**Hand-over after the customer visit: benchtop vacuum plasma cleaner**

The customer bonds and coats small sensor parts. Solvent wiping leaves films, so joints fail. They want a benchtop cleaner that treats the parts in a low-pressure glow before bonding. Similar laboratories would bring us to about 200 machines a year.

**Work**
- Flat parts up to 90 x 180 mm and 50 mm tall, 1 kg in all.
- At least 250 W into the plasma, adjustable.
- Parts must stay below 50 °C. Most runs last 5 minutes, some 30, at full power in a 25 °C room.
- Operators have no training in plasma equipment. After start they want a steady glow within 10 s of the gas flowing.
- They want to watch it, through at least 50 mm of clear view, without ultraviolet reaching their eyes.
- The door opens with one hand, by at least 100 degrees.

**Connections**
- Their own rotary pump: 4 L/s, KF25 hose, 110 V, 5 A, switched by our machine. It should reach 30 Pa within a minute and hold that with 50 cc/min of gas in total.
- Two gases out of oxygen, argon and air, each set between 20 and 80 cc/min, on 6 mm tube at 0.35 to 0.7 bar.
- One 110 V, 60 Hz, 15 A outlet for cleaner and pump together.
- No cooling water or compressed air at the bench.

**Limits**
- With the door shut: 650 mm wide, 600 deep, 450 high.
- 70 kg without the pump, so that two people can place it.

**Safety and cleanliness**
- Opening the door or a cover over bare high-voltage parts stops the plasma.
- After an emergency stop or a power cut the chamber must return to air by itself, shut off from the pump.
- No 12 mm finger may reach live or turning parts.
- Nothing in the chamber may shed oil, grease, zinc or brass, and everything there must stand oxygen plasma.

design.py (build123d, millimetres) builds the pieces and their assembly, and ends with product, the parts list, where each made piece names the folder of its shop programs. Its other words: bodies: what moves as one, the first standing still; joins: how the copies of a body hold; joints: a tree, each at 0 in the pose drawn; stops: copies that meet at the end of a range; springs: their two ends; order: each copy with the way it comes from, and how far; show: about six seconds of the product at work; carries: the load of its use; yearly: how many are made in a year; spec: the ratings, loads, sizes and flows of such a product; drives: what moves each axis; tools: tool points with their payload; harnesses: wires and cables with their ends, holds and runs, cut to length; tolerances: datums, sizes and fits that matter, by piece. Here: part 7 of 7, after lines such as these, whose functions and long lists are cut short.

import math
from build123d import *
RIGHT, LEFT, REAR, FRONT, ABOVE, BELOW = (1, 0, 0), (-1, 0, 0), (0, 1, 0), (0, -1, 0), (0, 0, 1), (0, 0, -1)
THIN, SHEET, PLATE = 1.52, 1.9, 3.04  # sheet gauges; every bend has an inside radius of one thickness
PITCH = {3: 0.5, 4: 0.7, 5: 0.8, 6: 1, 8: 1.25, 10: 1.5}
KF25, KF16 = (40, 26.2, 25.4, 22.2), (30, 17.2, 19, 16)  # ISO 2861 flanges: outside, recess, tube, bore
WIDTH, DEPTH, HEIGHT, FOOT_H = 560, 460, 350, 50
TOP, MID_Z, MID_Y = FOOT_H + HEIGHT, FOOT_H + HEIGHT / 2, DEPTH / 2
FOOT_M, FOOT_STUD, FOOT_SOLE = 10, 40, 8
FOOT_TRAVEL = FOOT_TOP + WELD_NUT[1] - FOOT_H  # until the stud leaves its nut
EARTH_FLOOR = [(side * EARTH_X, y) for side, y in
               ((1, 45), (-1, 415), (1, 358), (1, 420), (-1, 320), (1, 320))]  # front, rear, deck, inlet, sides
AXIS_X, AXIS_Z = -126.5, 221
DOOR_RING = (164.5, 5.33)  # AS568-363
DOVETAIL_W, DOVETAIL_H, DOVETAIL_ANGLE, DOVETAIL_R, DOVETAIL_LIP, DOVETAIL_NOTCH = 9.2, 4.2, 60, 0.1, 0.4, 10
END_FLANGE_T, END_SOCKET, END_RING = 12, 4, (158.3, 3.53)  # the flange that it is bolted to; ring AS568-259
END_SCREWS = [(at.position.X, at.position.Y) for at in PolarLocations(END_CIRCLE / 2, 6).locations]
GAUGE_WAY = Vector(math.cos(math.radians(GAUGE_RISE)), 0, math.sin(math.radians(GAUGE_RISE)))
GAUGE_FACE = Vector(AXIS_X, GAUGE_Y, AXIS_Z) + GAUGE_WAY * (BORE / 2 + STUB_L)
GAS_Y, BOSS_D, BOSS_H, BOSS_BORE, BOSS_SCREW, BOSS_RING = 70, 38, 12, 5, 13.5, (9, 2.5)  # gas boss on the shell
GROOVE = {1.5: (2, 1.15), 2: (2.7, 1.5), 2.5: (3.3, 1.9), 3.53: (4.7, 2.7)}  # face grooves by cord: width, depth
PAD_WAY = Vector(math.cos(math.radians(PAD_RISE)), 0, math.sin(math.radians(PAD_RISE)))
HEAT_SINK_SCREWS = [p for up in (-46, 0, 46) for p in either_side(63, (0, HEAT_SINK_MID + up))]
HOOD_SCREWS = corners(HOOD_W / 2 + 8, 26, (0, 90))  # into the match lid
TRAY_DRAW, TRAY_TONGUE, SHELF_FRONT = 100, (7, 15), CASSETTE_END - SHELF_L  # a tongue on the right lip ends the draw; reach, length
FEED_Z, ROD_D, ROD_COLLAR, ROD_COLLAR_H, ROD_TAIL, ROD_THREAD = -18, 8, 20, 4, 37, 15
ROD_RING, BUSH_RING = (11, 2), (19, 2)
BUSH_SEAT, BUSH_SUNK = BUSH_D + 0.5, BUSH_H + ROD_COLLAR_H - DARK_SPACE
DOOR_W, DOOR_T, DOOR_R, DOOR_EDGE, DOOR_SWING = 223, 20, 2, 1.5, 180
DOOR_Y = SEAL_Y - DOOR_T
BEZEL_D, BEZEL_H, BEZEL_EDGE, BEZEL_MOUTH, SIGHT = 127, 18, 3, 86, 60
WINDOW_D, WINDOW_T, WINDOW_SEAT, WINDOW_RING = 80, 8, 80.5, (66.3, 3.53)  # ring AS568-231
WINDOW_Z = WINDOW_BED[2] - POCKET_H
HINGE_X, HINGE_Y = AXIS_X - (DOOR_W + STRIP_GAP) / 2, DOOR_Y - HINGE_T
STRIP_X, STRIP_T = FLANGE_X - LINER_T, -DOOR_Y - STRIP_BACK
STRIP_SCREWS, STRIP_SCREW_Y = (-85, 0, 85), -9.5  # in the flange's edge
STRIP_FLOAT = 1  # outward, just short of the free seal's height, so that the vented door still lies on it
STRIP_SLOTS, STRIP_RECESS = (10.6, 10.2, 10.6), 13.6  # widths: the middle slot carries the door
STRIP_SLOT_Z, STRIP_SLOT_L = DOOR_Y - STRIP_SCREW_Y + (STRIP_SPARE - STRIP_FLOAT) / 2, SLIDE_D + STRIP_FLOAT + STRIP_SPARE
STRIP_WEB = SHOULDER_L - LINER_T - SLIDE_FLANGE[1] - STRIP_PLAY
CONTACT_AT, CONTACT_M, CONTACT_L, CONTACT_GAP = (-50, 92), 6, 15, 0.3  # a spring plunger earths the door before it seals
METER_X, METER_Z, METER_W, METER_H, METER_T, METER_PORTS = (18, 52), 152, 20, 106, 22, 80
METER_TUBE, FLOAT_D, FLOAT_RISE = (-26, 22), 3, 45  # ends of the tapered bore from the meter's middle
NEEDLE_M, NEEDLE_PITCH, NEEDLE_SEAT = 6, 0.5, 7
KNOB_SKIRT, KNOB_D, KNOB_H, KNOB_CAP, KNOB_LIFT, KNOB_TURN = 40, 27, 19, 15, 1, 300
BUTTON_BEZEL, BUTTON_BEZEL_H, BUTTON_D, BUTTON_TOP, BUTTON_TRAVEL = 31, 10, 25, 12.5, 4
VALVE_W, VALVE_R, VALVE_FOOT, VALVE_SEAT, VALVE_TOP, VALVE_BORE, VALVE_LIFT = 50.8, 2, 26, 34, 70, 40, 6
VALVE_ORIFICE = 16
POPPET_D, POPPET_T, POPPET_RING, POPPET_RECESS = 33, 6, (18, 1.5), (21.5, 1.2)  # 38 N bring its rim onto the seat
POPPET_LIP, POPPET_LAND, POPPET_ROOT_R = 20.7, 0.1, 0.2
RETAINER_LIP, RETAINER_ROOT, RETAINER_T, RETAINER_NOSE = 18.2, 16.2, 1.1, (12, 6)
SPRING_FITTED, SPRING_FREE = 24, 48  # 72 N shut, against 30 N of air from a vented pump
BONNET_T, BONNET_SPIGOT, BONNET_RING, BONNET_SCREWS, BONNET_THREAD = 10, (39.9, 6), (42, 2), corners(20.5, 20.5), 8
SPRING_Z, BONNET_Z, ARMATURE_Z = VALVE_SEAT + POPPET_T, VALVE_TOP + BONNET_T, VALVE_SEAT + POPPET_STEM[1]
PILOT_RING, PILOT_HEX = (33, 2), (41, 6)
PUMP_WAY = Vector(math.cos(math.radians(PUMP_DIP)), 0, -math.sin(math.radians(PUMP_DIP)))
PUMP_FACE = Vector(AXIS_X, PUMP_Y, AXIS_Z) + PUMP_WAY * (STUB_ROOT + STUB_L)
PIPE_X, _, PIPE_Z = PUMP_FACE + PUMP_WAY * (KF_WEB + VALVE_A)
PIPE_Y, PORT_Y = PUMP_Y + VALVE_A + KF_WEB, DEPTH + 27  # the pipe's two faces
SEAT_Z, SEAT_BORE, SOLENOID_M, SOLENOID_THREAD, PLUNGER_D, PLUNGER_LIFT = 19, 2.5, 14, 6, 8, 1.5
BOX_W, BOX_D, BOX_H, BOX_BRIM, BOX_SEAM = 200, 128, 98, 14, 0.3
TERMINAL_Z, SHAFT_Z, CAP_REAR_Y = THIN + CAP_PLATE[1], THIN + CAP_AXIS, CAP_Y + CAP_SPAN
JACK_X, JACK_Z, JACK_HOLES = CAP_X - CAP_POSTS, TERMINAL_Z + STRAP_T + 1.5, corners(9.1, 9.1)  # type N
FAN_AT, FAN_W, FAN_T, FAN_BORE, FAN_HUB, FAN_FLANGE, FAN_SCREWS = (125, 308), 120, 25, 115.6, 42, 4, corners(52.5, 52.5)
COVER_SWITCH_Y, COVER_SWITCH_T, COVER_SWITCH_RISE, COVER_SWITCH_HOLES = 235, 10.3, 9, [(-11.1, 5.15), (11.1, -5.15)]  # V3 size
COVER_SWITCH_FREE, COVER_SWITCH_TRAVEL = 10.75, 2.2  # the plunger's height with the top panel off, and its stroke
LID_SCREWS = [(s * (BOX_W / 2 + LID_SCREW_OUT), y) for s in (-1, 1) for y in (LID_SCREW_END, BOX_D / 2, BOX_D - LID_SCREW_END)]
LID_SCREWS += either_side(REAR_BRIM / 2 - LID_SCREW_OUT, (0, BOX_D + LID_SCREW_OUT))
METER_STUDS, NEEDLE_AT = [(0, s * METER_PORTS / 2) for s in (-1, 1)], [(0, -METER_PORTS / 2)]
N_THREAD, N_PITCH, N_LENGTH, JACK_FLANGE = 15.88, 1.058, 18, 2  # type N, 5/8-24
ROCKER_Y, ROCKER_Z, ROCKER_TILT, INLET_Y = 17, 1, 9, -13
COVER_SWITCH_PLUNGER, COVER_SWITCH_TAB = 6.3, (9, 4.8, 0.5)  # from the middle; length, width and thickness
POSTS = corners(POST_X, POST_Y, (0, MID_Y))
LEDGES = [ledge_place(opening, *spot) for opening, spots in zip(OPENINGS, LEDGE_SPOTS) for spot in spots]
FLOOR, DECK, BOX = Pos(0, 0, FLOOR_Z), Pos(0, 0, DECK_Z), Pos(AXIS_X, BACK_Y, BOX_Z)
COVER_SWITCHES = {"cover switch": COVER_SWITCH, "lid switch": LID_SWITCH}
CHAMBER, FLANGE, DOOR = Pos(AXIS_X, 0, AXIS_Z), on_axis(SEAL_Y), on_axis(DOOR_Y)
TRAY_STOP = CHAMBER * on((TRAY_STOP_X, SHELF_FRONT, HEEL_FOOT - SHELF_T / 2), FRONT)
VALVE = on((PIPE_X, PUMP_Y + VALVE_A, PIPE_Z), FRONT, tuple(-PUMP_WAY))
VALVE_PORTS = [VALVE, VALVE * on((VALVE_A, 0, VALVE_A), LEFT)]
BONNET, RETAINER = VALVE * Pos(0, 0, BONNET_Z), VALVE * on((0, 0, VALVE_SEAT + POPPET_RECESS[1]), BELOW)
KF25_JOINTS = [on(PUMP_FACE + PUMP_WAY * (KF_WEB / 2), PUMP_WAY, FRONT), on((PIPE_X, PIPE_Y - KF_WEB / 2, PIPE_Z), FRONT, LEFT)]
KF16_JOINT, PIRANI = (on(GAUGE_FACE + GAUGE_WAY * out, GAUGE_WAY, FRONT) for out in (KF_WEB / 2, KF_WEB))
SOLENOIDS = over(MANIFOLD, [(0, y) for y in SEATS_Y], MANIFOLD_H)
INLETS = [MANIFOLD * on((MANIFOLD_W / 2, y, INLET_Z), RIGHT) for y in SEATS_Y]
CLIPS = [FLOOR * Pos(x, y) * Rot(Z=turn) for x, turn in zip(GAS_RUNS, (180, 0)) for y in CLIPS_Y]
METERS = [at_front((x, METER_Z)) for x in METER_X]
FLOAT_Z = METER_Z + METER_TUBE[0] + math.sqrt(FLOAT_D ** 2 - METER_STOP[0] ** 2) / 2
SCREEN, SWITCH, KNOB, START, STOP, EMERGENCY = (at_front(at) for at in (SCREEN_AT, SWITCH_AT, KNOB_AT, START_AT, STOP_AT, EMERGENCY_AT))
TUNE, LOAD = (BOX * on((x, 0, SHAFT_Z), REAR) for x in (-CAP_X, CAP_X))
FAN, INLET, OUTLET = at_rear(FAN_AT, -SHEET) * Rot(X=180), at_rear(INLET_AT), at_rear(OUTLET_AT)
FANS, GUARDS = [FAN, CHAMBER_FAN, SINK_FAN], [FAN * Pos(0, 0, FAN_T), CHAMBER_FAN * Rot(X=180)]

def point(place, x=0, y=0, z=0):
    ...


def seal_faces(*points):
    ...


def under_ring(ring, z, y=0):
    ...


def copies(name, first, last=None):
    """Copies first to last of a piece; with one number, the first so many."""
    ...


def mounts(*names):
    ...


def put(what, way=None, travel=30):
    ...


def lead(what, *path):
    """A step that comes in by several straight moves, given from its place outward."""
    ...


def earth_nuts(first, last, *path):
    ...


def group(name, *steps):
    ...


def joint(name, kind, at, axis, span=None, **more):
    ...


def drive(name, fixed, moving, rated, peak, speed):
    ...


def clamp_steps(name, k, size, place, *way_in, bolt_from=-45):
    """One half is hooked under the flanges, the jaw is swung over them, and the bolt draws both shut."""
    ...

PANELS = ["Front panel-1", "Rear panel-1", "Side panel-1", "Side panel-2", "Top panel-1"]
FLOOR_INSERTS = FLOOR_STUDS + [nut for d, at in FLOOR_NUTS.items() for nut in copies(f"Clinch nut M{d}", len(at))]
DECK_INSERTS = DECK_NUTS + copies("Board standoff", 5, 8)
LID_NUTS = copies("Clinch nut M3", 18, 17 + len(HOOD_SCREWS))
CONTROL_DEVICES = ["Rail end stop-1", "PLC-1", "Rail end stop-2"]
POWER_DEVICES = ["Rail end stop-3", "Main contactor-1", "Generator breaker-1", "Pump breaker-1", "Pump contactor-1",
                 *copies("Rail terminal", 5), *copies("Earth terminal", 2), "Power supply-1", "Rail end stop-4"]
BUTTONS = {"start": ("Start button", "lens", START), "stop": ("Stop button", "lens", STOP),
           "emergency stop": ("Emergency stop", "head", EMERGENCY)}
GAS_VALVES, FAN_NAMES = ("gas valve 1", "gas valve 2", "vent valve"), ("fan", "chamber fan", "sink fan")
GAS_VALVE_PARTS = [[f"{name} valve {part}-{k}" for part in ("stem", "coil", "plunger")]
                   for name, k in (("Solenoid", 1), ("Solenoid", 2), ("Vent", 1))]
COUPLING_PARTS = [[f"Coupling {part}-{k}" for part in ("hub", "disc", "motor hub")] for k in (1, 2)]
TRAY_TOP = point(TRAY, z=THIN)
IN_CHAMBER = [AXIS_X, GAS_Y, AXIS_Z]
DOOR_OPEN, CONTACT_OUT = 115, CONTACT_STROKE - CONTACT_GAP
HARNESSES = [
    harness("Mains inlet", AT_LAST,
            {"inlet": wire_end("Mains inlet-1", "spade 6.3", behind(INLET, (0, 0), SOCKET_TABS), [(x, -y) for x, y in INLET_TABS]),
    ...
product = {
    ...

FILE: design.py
    "joints": [
        joint("door float", "slide", (STRIP_X, STRIP_SCREW_Y, AXIS_Z), FRONT, (0, STRIP_FLOAT), holds_by="load"),
        # Open, the door swings freely; shut, its magnets hold it with 4 N m across a gap
        joint("door", "hinge", (HINGE_X, HINGE_Y, AXIS_Z), BELOW, (0, DOOR_SWING), on="door float", holds_by="hand"),
        joint("door contact", "slide", point(FLANGE, *CONTACT_AT), FRONT, (-CONTACT_GAP, CONTACT_OUT), after={"door": DOOR_OPEN}),
        joint("tray", "slide", TRAY_TOP, FRONT, (0, TRAY_DRAW), after={"door": DOOR_OPEN}),
        # Swung toward the chamber's middle, it lets the tray's tongue pass under it
        joint("tray stop", "hinge", point(TRAY_STOP, z=PLATE / 2), REAR, (0, 90), holds_by="load"),
        joint("vacuum valve", "slide", point(BONNET, z=PILOT_HEX[1]), FRONT, (0, VALVE_LIFT)),
        *[joint(name, "slide", point(place), ABOVE, (0, PLUNGER_LIFT)) for name, place in zip(GAS_VALVES, SOLENOIDS)],
        joint("tune", "hinge", point(TUNE, z=CAP_REAR_Y), REAR),
        joint("load", "hinge", point(LOAD, z=CAP_REAR_Y), REAR),
        *[joint(name, "hinge", point(fan, z=FAN_T / 2), fan.z_axis.direction) for name, fan in zip(FAN_NAMES, FANS)],
        joint("power knob", "hinge", point(KNOB), REAR, (-KNOB_TURN / 2, KNOB_TURN / 2),
              holds_by=["Potentiometer-1", "Potentiometer shaft-1"]),
        *[joint(f"needle {k}", "screw", point(meter, *NEEDLE_AT[0], METER_T), FRONT, (-360, 1080), pitch=NEEDLE_PITCH)
          for k, meter in enumerate(METERS, 1)],
        *[joint(f"float {k}", "slide", (x, -METER_T / 2, FLOAT_Z), ABOVE, (0, FLOAT_RISE), holds_by="load")
          for k, x in enumerate(METER_X, 1)],
        # The emergency stop's head also latches, and is turned to let go
        *[joint(name, "slide", point(place), REAR, (0, BUTTON_TRAVEL)) for name, (_, _, place) in BUTTONS.items()],
        joint("mains switch", "hinge", point(INLET, 0, ROCKER_Y, ROCKER_Z), BELOW, (0, 2 * ROCKER_TILT),
              holds_by=["Mains inlet-1", "Mains rocker-1"]),
        # Only the stroke that is left under top panel and lid; with these off the plungers rise 1.75
        *[joint(name, "slide", point(switch, COVER_SWITCH_PLUNGER, COVER_SWITCH_RISE, COVER_SWITCH_T / 2), BELOW,
                (0, COVER_SWITCH_RISE + COVER_SWITCH_TRAVEL - COVER_SWITCH_FREE)) for name, switch in COVER_SWITCHES.items()],
        *[joint(f"foot {k}", "screw", (x, y, FOOT_H), BELOW, (0, 360 * FOOT_TRAVEL / PITCH[FOOT_M]), pitch=PITCH[FOOT_M],
                holds_by=[f"Foot lock nut-{k}", f"Foot weld nut-{k}"], comes_out=True) for k, (x, y) in enumerate(POSTS, 1)],
    ],
    "stops": [
        {"joint": "door float", "at": 0, "between": ["Door-1", "Chamber flange-1"]},
        {"joint": "door float", "at": STRIP_FLOAT, "between": ["Hinge strip-1", "Strip bush-2"]},
        {"joint": "door", "at": 0, "between": ["Door-1", "Chamber flange-1"]},
        {"joint": "door", "at": DOOR_SWING, "between": ["Hinge door leaf-1", "Hinge fixed leaf-1"]},
        {"joint": "tray", "at": 0, "between": ["Sample tray-1", "Cassette heel-1"]},
        {"joint": "tray", "at": TRAY_DRAW, "between": ["Sample tray-1", "Tray stop-1"]},
        {"joint": "vacuum valve", "at": 0, "between": ["Vacuum valve poppet-1", "Vacuum valve body-1"]},
        {"joint": "vacuum valve", "at": VALVE_LIFT, "between": ["Valve armature-1", "Valve pole-1"]},
        *[{"joint": f"foot {k}", "at": 0, "between": [f"Foot lock nut-{k}", f"Foot weld nut-{k}"]} for k in (1, 2, 3, 4)],
    ],
    "springs": [{"copy": "Valve spring-1", "from": ["vacuum valve", point(VALVE, z=SPRING_Z)],
                 "to": ["cabinet", point(VALVE, z=SPRING_Z + SPRING_FITTED)]}],
    "drives": [
        drive("vacuum valve", "Vacuum valve solenoid-1", "Valve armature-1", rated=120, peak=150, speed=100),
        *[drive(name, coil, plunger, rated=6, peak=8, speed=150) for name, (_, coil, plunger) in zip(GAS_VALVES, GAS_VALVE_PARTS)],
        *[drive(name, f"Match motor case-{k}", f"Match motor shaft-{k}", rated=0.1, peak=0.12, speed=60)
          for k, name in enumerate(("tune", "load"), 1)],
        *[drive(name, f"Fan frame-{k}", f"Fan rotor-{k}", rated=0.008, peak=0.015, speed=13800) for k, name in enumerate(FAN_NAMES, 1)],
    ],
    "tools": [{"on": "Sample tray-1", "at": TRAY_TOP, "payload_kg": 1}],
    "carries": [{"on": ["Sample tray-1"], "newtons": 10}],
    "harnesses": HARNESSES,
    "tolerances": {
        "Chamber flange": seal_faces(under_ring(DOOR_RING, -DOVETAIL_H)),
        "Door": seal_faces(under_ring(DOOR_RING, -DOOR_T), under_ring(WINDOW_RING, WINDOW_Z - GROOVE[WINDOW_RING[1]][1])),
        "Hinge strip": {"general": "ISO 2768-mK", "features": [  # both faces of the web, and the slot that carries the door
            {"at": [x, y, STRIP_SLOT_Z], "place": 0.05}
            for x, y in ((0, STRIP_RECESS), (-STRIP_WEB, STRIP_RECESS / 2 - 1), (-STRIP_WEB / 2, STRIP_SLOTS[1] / 2))]},
        "Rear flange": seal_faces(under_ring(END_RING, -GROOVE[END_RING[1]][1])),
        "Rear plate": seal_faces(under_ring(END_RING, 0), under_ring(BUSH_RING, -BUSH_SUNK, FEED_Z)),
        "Feedthrough rod": seal_faces(under_ring(ROD_RING, 0)),
        "Gas boss": seal_faces(under_ring(BOSS_RING, -GROOVE[BOSS_RING[1]][1])),
        "Gas manifold": seal_faces(under_ring(BOSS_RING, 0)),
        **{name: seal_faces(((size[0] + size[1]) / 4, 0, 0))
           for name, size in (("Pump stub", KF25), ("Valve stub", KF25), ("Gauge stub", KF16))},
        "Vacuum valve body": seal_faces(under_ring(POPPET_RING, VALVE_SEAT), under_ring(BONNET_RING, VALVE_TOP)),
        "Vacuum valve poppet": {"general": "ISO 2768-mK", "features": [  # the dovetail's floor and outer lip
            {"at": list(under_ring(POPPET_RING, POPPET_RECESS[1])), "place": 0.04, "ra": 0.8},
            {"at": [POPPET_LIP / 2, 0, POPPET_LAND / 2], "size": "JS10"}]},
        "Seal retainer": {"general": "ISO 2768-mK", "features": [  # its lip stays off the seat
            {"at": [RETAINER_ROOT / 2, 0, RETAINER_T], "place": 0.04},
            {"at": [RETAINER_LIP / 2, 0, RETAINER_T - POPPET_LAND / 2], "size": "js10"}]},
        "Valve bonnet": seal_faces(under_ring(BONNET_RING, GROOVE[BONNET_RING[1]][1] - BONNET_T),
                                   under_ring(PILOT_RING, -GROOVE[PILOT_RING[1]][1])),
    },
    "order": [
        group("frame",
              put(copies("Post", 4)), put(copies("Foot plug", 4), BELOW), put(copies("Foot weld nut", 4), BELOW),
              put(copies("Bottom side rail", 2), BELOW, 40), put(copies("Bottom rail", 3), BELOW, 40),
              put(copies("Top rail", 2), ABOVE, 40), put(copies("Top side rail", 2), ABOVE, 40),
              *[put(copies("Corner tab", 4 * k + 1, 4 * k + 4), way) for k, way in enumerate((FRONT, REAR, LEFT, RIGHT, ABOVE))],
              *[put(f"Panel ledge-{k}", ledge.z_axis.direction) for k, ledge in enumerate(LEDGES, 1)],
              put("Switch bracket-1", ABOVE, 40), lead(copies("Rivet nut", 9), (0, 0, 60), (0, -500, 0)),
              *[step for k in (1, 2, 3, 4) for step in (
                  group(f"foot {k}", put([f"Foot stud-{k}", f"Foot pad-{k}"]), put(f"Foot lock nut-{k}", ABOVE, 45)),
                  put(f"@foot {k}", BELOW, 40))]),
        put("@frame"),
        group("floor", put("Floor-1"), put(FLOOR_INSERTS, BELOW)),
        lead("@floor", (0, 0, 50), (0, -500, 0)),
        lead(copies("Floor screw", 9), (0, 0, 60), (0, -500, 0)),
        put("Mains transformer-1", ABOVE, 340), put("Transformer washer-1", BELOW), put("Transformer screw-1", BELOW),
        lead("RF generator-1", (0, 0, 40), (0, -380, 0)), put(copies("Generator screw", 4), ABOVE),
        put("Line filter-1", ABOVE, 340), put(copies("Line filter screw", 2), ABOVE),
        put(copies("Tube clip", len(CLIPS)) + mounts("chamber fan"), ABOVE, 340), put(copies("Clip screw", len(CLIPS)), ABOVE),

        group("feedthrough", put("Feedthrough bush-1"), put("Bush seal-1", REAR), put("Rod seal-1", FRONT),
              put("Feedthrough rod-1", FRONT, 60)),
        group("heel", put("Cassette heel-1"), put(copies("Heel pin", 2), REAR)),

        group("cassette",
              put("Electrode shield-1"), put(copies("Electrode sleeve", 6), ABOVE), put(copies("Electrode spacer", 6), BELOW),
              put("Electrode-1", BELOW), put(copies("Electrode screw", 6), BELOW), put(copies("Electrode spring washer", 6), ABOVE),
              put(copies("Electrode nut", 6), ABOVE), put("Well cover-1", ABOVE), put(copies("Well cover screw", 2), ABOVE),
              lead("@heel", (0, 0, -80)), put(copies("Cassette screw", 2), ABOVE, 40),
              put("Shelf-1", BELOW), put(copies("Cassette screw", 3, 4), BELOW, 40)),
        group("chamber",
              put("Chamber shell-1"), put("Pump stub-1", PUMP_WAY), put("Gas boss-1", ABOVE), put("Thermostat pad-1", PAD_WAY),
              put("Gauge stub-1", GAUGE_WAY), put("Chamber flange-1", FRONT), put("Rear cradle-1", BELOW, 40), put("Rear flange-1", REAR),
              put("Rear seal-1", REAR), put("Rear plate-1", REAR), put(copies("Rear plate screw", len(END_SCREWS)), REAR),
              put("@feedthrough", FRONT, 320), put("Feedthrough cap-1", REAR), put("Feedthrough washer-1", REAR),
              put("Feedthrough wave washer-1", REAR), put("Feedthrough nut-1", REAR),
              put("@cassette", FRONT, 290), put([*copies("Cassette screw", 5, 8), "Electrode terminal screw-1"], FRONT, 290),
              lead("Front cradle-1", (0, 5, 0), (0, 0, -220)), put(copies("Flange screw", 4), REAR),
              put(copies("Catch magnet", 2), FRONT), put(["Door contact-1", "Door contact pin-1"], REAR), put("Door seal-1", FRONT)),
        lead("@chamber", (0, 0, 8), (0, -330, 0)),
        put(copies("Cradle screw", 4), ABOVE),
        lead(["Fan frame-2", "Fan rotor-2"], (0, 0, 15), (-230, 0, 0)), lead("Fan guard-2", (0, 0, 5), (-230, 0, 0)),
        lead(copies("Chamber fan screw", 4)[::3], (0, 0, 38), (-120, 0, 0)),
        lead(copies("Chamber fan screw", 2, 3), (0, 0, 38), (40, 0, 0), (0, 0, 300)),
        put("Door sensor-1", REAR), put("Door sensor nut-1", REAR, 40),

        group("match",
              put("Match box-1"), put(copies("Clinch nut M3", 8), BELOW, 10), put(copies("Clinch nut M3", 9, 16), FRONT),
              put("Clinch nut M3-17", REAR), put(copies("Board standoff", 4), FRONT),
              *[step for k, name in enumerate(("Tune", "Load"), 1) for step in (
                  group(f"{name.lower()} capacitor", put([f"{name} capacitor stator-1", f"{name} capacitor rotor-1"]),
                        put(COUPLING_PARTS[k - 1], REAR), put(f"Coupling set screw-{k}", ABOVE)),
                  put(f"@{name.lower()} capacitor", ABOVE, 110), put([f"Match motor case-{k}", f"Match motor shaft-{k}"], REAR),
                  put(f"Flag screw-{k}", ABOVE), put(f"Home sensor-{k}", REAR), lead(f"Home sensor nut-{k}", (0, -6, 0), (0, 0, 60)),
                  put(f"Home sensor nut-{k + 2}", REAR))],
              put(copies("Capacitor screw", 8), BELOW), put(copies("Motor screw with thread lock", 4), REAR),
              put(["Cover switch-2", "Cover switch plunger-2"], REAR), put(copies("Cover switch screw", 3, 4), REAR),
              put(copies("Cover switch nut", 2), FRONT, 10),
              put(["Input strap-1", "Earth strap-1"], ABOVE, 40), put("Terminal screw-3", FRONT), put("Terminal screw-2", ABOVE),
              put("RF jack-1", REAR), put(copies("Jack screw", 4), REAR), put("Match board-1", REAR, 40),
              put(copies("Board screw", 4), REAR)),
        put("Match box pillar-1", ABOVE, 340), put("@match", REAR, 200), put(copies("Match box screw", 4), REAR, 15),
        put("Pillar screw-1", ABOVE, 110),
        lead("Output strap-1", (0, 7.5, 0), (0, 0, 250)), put("Feedthrough nut-2", REAR),
        put(["Terminal screw-1", "Match coil washer-1"], ABOVE),
        lead("Match coil-1", (0, 0, 10), (0, 10, 0), (0, 0, 100)), put(copies("Match coil screw", 2), ABOVE),
        put("Heat sink-1", REAR, 200), put(copies("Heat sink screw", len(HEAT_SINK_SCREWS)), REAR),
        put(["Chamber thermostat-2", "Thermostat bracket-2"], REAR), put(copies("Thermostat screw", 3, 4), REAR),
        group("match lid", put("Match lid-1"), put(LID_NUTS, BELOW)),
        lead("@match lid", (0, 0, 3.5), (-280, 0, 0)), put(copies("Lid screw", len(LID_SCREWS)) + mounts("gauge"), ABOVE),
        lead("Sink hood-1", (0, 0, 3), (0, 150, 0)), put(copies("Hood screw", len(HOOD_SCREWS)), ABOVE),
        put(mounts("generator feed"), RIGHT, 40),

        group("poppet", put("Vacuum valve poppet-1"), put("Poppet seal-1", REAR), put("Seal retainer-1", REAR),
              put("Retainer screw-1", REAR)),
        group("bonnet",
              put("Valve bonnet-1"), put("Bonnet seal-1", REAR), put("Stem guide-1", REAR), put("Valve spring-1", REAR),
              put("@poppet", REAR, 60), put(["Valve armature-1", "Armature band-1"], FRONT), put("Core tube seal-1", FRONT, 50),
              put(["Valve core tube-1", "Valve pole-1"], FRONT, 60)),
        group("vacuum valve",
              put("Vacuum valve body-1"), put("Valve stub-1", REAR), put("Valve stub-2", -PUMP_WAY),
              put("@bonnet", FRONT, 50), put(copies("Bonnet screw", 4), FRONT, 90), put("Vacuum valve solenoid-1", FRONT, 80),
              put("Coil nut-4", FRONT)),
        put(["KF25 screen ring-1", "KF25 screen seal-1"], PUMP_WAY), lead("@vacuum valve", PUMP_WAY * 8, (0, -45, 0), (0, 0, 300)),
        *clamp_steps("KF25", 1, KF25, KF25_JOINTS[0], (0, -15, 0), (0, 0, -25), (0, -129, 0), (70, 0, 0), (0, -150, 0)),
        put("Valve stand-1", REAR, 300), put(copies("Valve stand washer", 2), REAR),
        put(copies("Valve stand screw", 2), REAR), put(copies("Stand foot screw", 2), ABOVE, 15),
        group("pump pipe", put("Pump stub-3"), put("Port plate-1", FRONT), put("Pump pipe-1", FRONT), put("Pump bellows-1", FRONT),
              put("Pump stub-2", FRONT)),
        put(["KF25 centring ring-1", "KF25 seal-1"], REAR), put("@pump pipe", REAR, 220),
        *clamp_steps("KF25", 2, KF25, KF25_JOINTS[1], (0, 20, -2), (-350, 0, 0), bolt_from=35),
        put(["KF16 centring ring-1", "KF16 seal-1"], GAUGE_WAY), put(["Pirani gauge port-1", "Pirani gauge head-1"], GAUGE_WAY, 230),
        *clamp_steps("KF16", 1, KF16, KF16_JOINT, KF16_JOINT.y_axis.direction * 8, (0, -60, 0), (0, 0, 200)),
        put(mounts("gauge head"), REAR),
        put(copies("Port foot screw", 2), ABOVE), lead(mounts("RF lead"), (0, -10, 0), (0, 0, 30), (0, 60, 0)),
        put(["Chamber thermostat-1", "Thermostat bracket-1"], PAD_WAY), put(copies("Thermostat screw", 2), PAD_WAY),
        group("manifold", put("Gas manifold-1"), put([*copies("Check valve", 2), "Vent filter-1", *mounts("valves")], RIGHT),
              put("Tapping fitting-1", REAR), put(copies("Stem seal", 3), ABOVE),
              *[put(parts, ABOVE) for parts in GAS_VALVE_PARTS], put(copies("Coil nut", 3), ABOVE)),
        put("Manifold seal-1", ABOVE), put("@manifold", ABOVE, 100), put(copies("Manifold screw", 2), ABOVE, 60),

        put(["Straight RF plug-1", "Angled RF plug-1"], REAR, 130), put(copies("Deck pillar", 4), ABOVE),
        group("deck",
              put("Control deck-1"), put(DECK_INSERTS, BELOW),
              put(["Control DIN rail-1", "Power DIN rail-1"], ABOVE), put(copies("Rail screw", 4), ABOVE),
              *[put(device, LEFT, 270) for device in CONTROL_DEVICES[::-1] + POWER_DEVICES[::-1]],
              *[put([f"{name} jumper-1", f"{name} jumper grip-1"], ABOVE, 130) for name in ("Line", "Neutral")],
              put(["Grommet-1", *copies("Wire duct", 3)], ABOVE, 130), put(copies("Duct screw", 6), ABOVE, 60),
              put(mounts("24 V", "fan lead", "generator control"), RIGHT), put(mounts("supply feed"), LEFT, 200),
              put("Interface board-1", ABOVE, 130), put(copies("Board screw", 5, 8), ABOVE)),
        lead("@deck", (0, 0, 15), (310, 0, 0)), put(copies("Deck screw", 4), ABOVE),
        put(["Cover switch-1", "Cover switch plunger-1"], REAR), put(copies("Cover switch screw", 2), REAR),

        group("front panel",
              put("Front panel-1"), put(["Earth stud-1", *mounts("buttons", "button drop", "instruments")], REAR),
              put(["Touch screen case-1", "Touch screen glass-1", *copies("Touch screen LED", 3)], FRONT, 50),
              lead(copies("Touch screen clamp", 2), (0, -2.2, 0), (0, 0, -10), (0, 40, 0)),
              lead(copies("Touch screen clamp", 3, 4), (0, -2.2, 0), (0, 0, 10), (0, 40, 0)),
              put(copies("Touch screen screw", 4), REAR, 40),
              put(["Pressure switch case-1", "Pressure switch display-1", *copies("Pressure switch key", 3)], FRONT, 60),
              put("Pressure switch clip-1", REAR, 60),
              *[put([*(f"Flow meter {part}-{k}" for part in ("body", "stop", "plug", "gland", "needle", "knob", "float")),
                     *copies("Flow meter stud", 2 * k - 1, 2 * k)], FRONT, 40) for k in (1, 2)],
              put(copies("Flow meter nut", 4), REAR),
              put(["Potentiometer-1", "Potentiometer shaft-1"], REAR), put("Potentiometer nut-1", FRONT),
              put(["Power knob-1", "Power knob cap-1"], FRONT), put("Knob set screw-1", BELOW, 20),
              *[step for piece, head, _ in BUTTONS.values() for step in (
                  put([f"{piece} bezel-1", f"{piece} {head}-1"], FRONT), put(f"{piece} nut-1", REAR), put(f"{piece} contacts-1", REAR))]),
        put("@front panel", FRONT, 80), put(copies("Panel screw", 4), FRONT),
        *earth_nuts(1, 1, (0, 40, 0), (80, 0, 0)), *earth_nuts(4, 4, (0, 0, 40), (60, 0, 0)),
        put("Strip liner-1", LEFT), put("Hinge strip-1", FRONT, 40), put(copies("Strip bush", 3), LEFT, 60),
        put(copies("Strip screw", 3), LEFT, 60),
        group("door",
              put("Door-1"), put("Window seal-1", FRONT), put("Window bed-1", FRONT), put("Window-1", FRONT),
              put("Window cushion-1", FRONT), put("UV filter-1", FRONT), put("Window bezel-1", FRONT),
              put(copies("Catch magnet", 3, 4), REAR),
              *[put([f"Hinge fixed leaf-{k}", f"Hinge door leaf-{k}"], FRONT) for k in (1, 2)], put(copies("Hinge screw", 5, 8), FRONT)),
        group("tray", put("Sample tray-1"), put("Tray knob screw-1", REAR), put("Tray knob-1", FRONT)),
        put("@tray", FRONT, 260), put("Tray stop-1", FRONT, 60), put("Tray stop pivot-1", FRONT, 60), put("@door", FRONT, 40), put(copies("Hinge screw", 4), FRONT),

        group("rear panel",
              put("Rear panel-1"), put(copies("Earth stud", 2, 3) + mounts("fan"), FRONT),
              *[put([f"Fan frame-{k}", f"Fan rotor-{k}"], FRONT) for k in (1, 3)],
              put(copies("Fan screw", 8), REAR, 45), put("Fan guard-1", FRONT), put(copies("Fan nut", 8), FRONT),
              put(["Mains inlet-1", "Mains rocker-1"], REAR, 50), put("Pump socket-1", REAR, 50), put(copies("Socket screw", 4), REAR),
              put(copies("Socket nut", 4), FRONT),
              put(copies("Gas bulkhead", 2), REAR, 40), put(copies("Gas bulkhead nut", 2), FRONT)),
        put("@rear panel", REAR, 70), put(copies("Panel screw", 5, 8), REAR), put(copies("Port screw", 4), REAR),
        *earth_nuts(2, 2, (0, -40, 0), (-90, 0, 0)), *earth_nuts(3, 3, (0, -40, 0), (0, 0, 80)),
        *[step for k, (x, _) in enumerate(EARTH_FLOOR[1:], 5) for step in earth_nuts(k, k, (0, 0, 40), (math.copysign(60, x), 0, 0))],
        lead(copies("Wire duct cover", 3), (0, 0, 10), (300, 0, 0)),
        *[step for k, (name, way) in enumerate((("left panel", LEFT), ("right panel", RIGHT), ("top panel", ABOVE)), 1) for step in (
            group(name, put(PANELS[k + 1]), put(f"Earth tab-{k}", -Vector(way))), put(f"@{name}", way, 45),
            put(copies("Panel screw", 4 * k + 5, 4 * k + 8), way))],
    ],
    "show": [
        {"move": {"stop": BUTTON_TRAVEL}, "seconds": 0.2},
        {"move": {"stop": 0, "vent valve": PLUNGER_LIFT, "door float": STRIP_FLOAT, "door contact": STRIP_FLOAT}, "seconds": 0.3},
        {"move": {"door": DOOR_OPEN, "door contact": CONTACT_OUT}, "seconds": 0.8},
        {"move": {"tray": TRAY_DRAW}, "seconds": 0.6},
        {"move": {"tray": 0}, "seconds": 0.6},
        {"move": {"door": 0, "door contact": STRIP_FLOAT}, "seconds": 0.8},
        {"move": {"start": BUTTON_TRAVEL}, "seconds": 0.15},
        {"move": {"start": 0, "vent valve": 0}, "seconds": 0.15},
        {"move": {"vacuum valve": VALVE_LIFT, "door float": 0, "door contact": 0, **dict.fromkeys(FAN_NAMES, 360)},
         "seconds": 0.4, "steady": True},
        {"move": {"gas valve 1": PLUNGER_LIFT, "gas valve 2": PLUNGER_LIFT, "needle 1": 540, "needle 2": 270, "float 1": 32, "float 2": 18,
                  **dict.fromkeys(FAN_NAMES, 1080)}, "seconds": 0.8, "steady": True},
        {"move": {"power knob": 120, "tune": 70, "load": -50, **dict.fromkeys(FAN_NAMES, 1980)}, "seconds": 1, "steady": True},
        {"light": True, "seconds": 0.6},
        {"move": {"power knob": 0, "gas valve 1": 0, "gas valve 2": 0, "float 1": 0, "float 2": 0, "vacuum valve": 0}, "seconds": 0.5},
    ],
    # The vacuum valve opens against 72 N of spring and 30 N of air; its solenoid gives 120 N.
    # Electrode and shield have 145 pF unlit, and 200 pF and 5 ohm with the glow. The 202 ohm of coil and strap resonate them with the tune
    # capacitor at about 110 pF, the preset for striking, and at 92 pF with the load capacitor at 700 pF, which gives 50 ohm.
    # The electrode's heat, about 100 W, goes through the spacers at 6 W/K into the shield, and with the tray's 30 W through heel and
    # rear plate to the heat sink, which sheds 10 W/K into 50 m3/h. At 300 W without end, in a room of 25 C, the heel stands at 47 C and the
    # rear thermostat at 41 C. From cold the shelf takes 10 minutes to reach 50 C, and it settles at 60 C.
    "spec": {
        "size": [WIDTH, PORT_Y - DOOR_Y + BEZEL_H, TOP],
        "grams": 56000,
        "volts": 110, "watts": 650,  # without the pump, whose socket gives 5 A more
        "mbar": 0.01, "range_c": [15, 50], "meets": ["O2 plasma", "Ar plasma", "air plasma"],
        "vacuum": ["Chamber flange-1", "Chamber shell-1", "Rear flange-1", "Rear plate-1", "Door-1", "Window-1", "Gas boss-1",
                   "Gas manifold-1", "Gauge stub-1", *copies("Pump stub", 3), "Pump pipe-1", "Pump bellows-1",
                   "Vacuum valve body-1", *copies("Valve stub", 2), "Valve bonnet-1"],
        "mates": [["Pump stub-3", "KF25 flange", [PIPE_X, PORT_Y, PIPE_Z], list(REAR)],
                  ["Pump stub-1", "KF25 flange", list(PUMP_FACE), list(PUMP_WAY)],
                  *[[f"Valve stub-{k}", "KF25 flange", point(port), list(-port.z_axis.direction)] for k, port in enumerate(VALVE_PORTS, 1)],
                  ["Gauge stub-1", "KF16 flange", list(GAUGE_FACE), list(GAUGE_WAY)],
                  ["RF jack-1", "N jack", point(BOX, JACK_X, BOX_D + N_LENGTH, JACK_Z), list(REAR)]],
        "loads": [{"on": "Front panel-1", "newtons": 200, "way": list(REAR), "at": point(EMERGENCY, y=BUTTON_BEZEL / 2)},
                  {"on": "Door-1", "newtons": 30, "way": list(REAR)}, {"in": "Chamber shell-1", "bar": -1}],
        "flows": [
            {"of": "air", "bar": -1, "in": IN_CHAMBER, "out": [PIPE_X, PORT_Y - 5, PIPE_Z], "open": {"vacuum valve": VALVE_LIFT},
             "shut": {"vacuum valve": 0}, "bore": VALVE_ORIFICE / 4},  # the gap under the poppet that has the orifice's area
            *[{"of": gas, "bar": bar, "in": point(inlet, z=10), "out": IN_CHAMBER, "open": {valve: PLUNGER_LIFT},
               "shut": {valve: 0}, "bore": 1}
              for (gas, bar), inlet, valve in zip((("oxygen", 0.7), ("argon", 0.7), ("air", -1)), INLETS, GAS_VALVES)],
        ],
    },
}
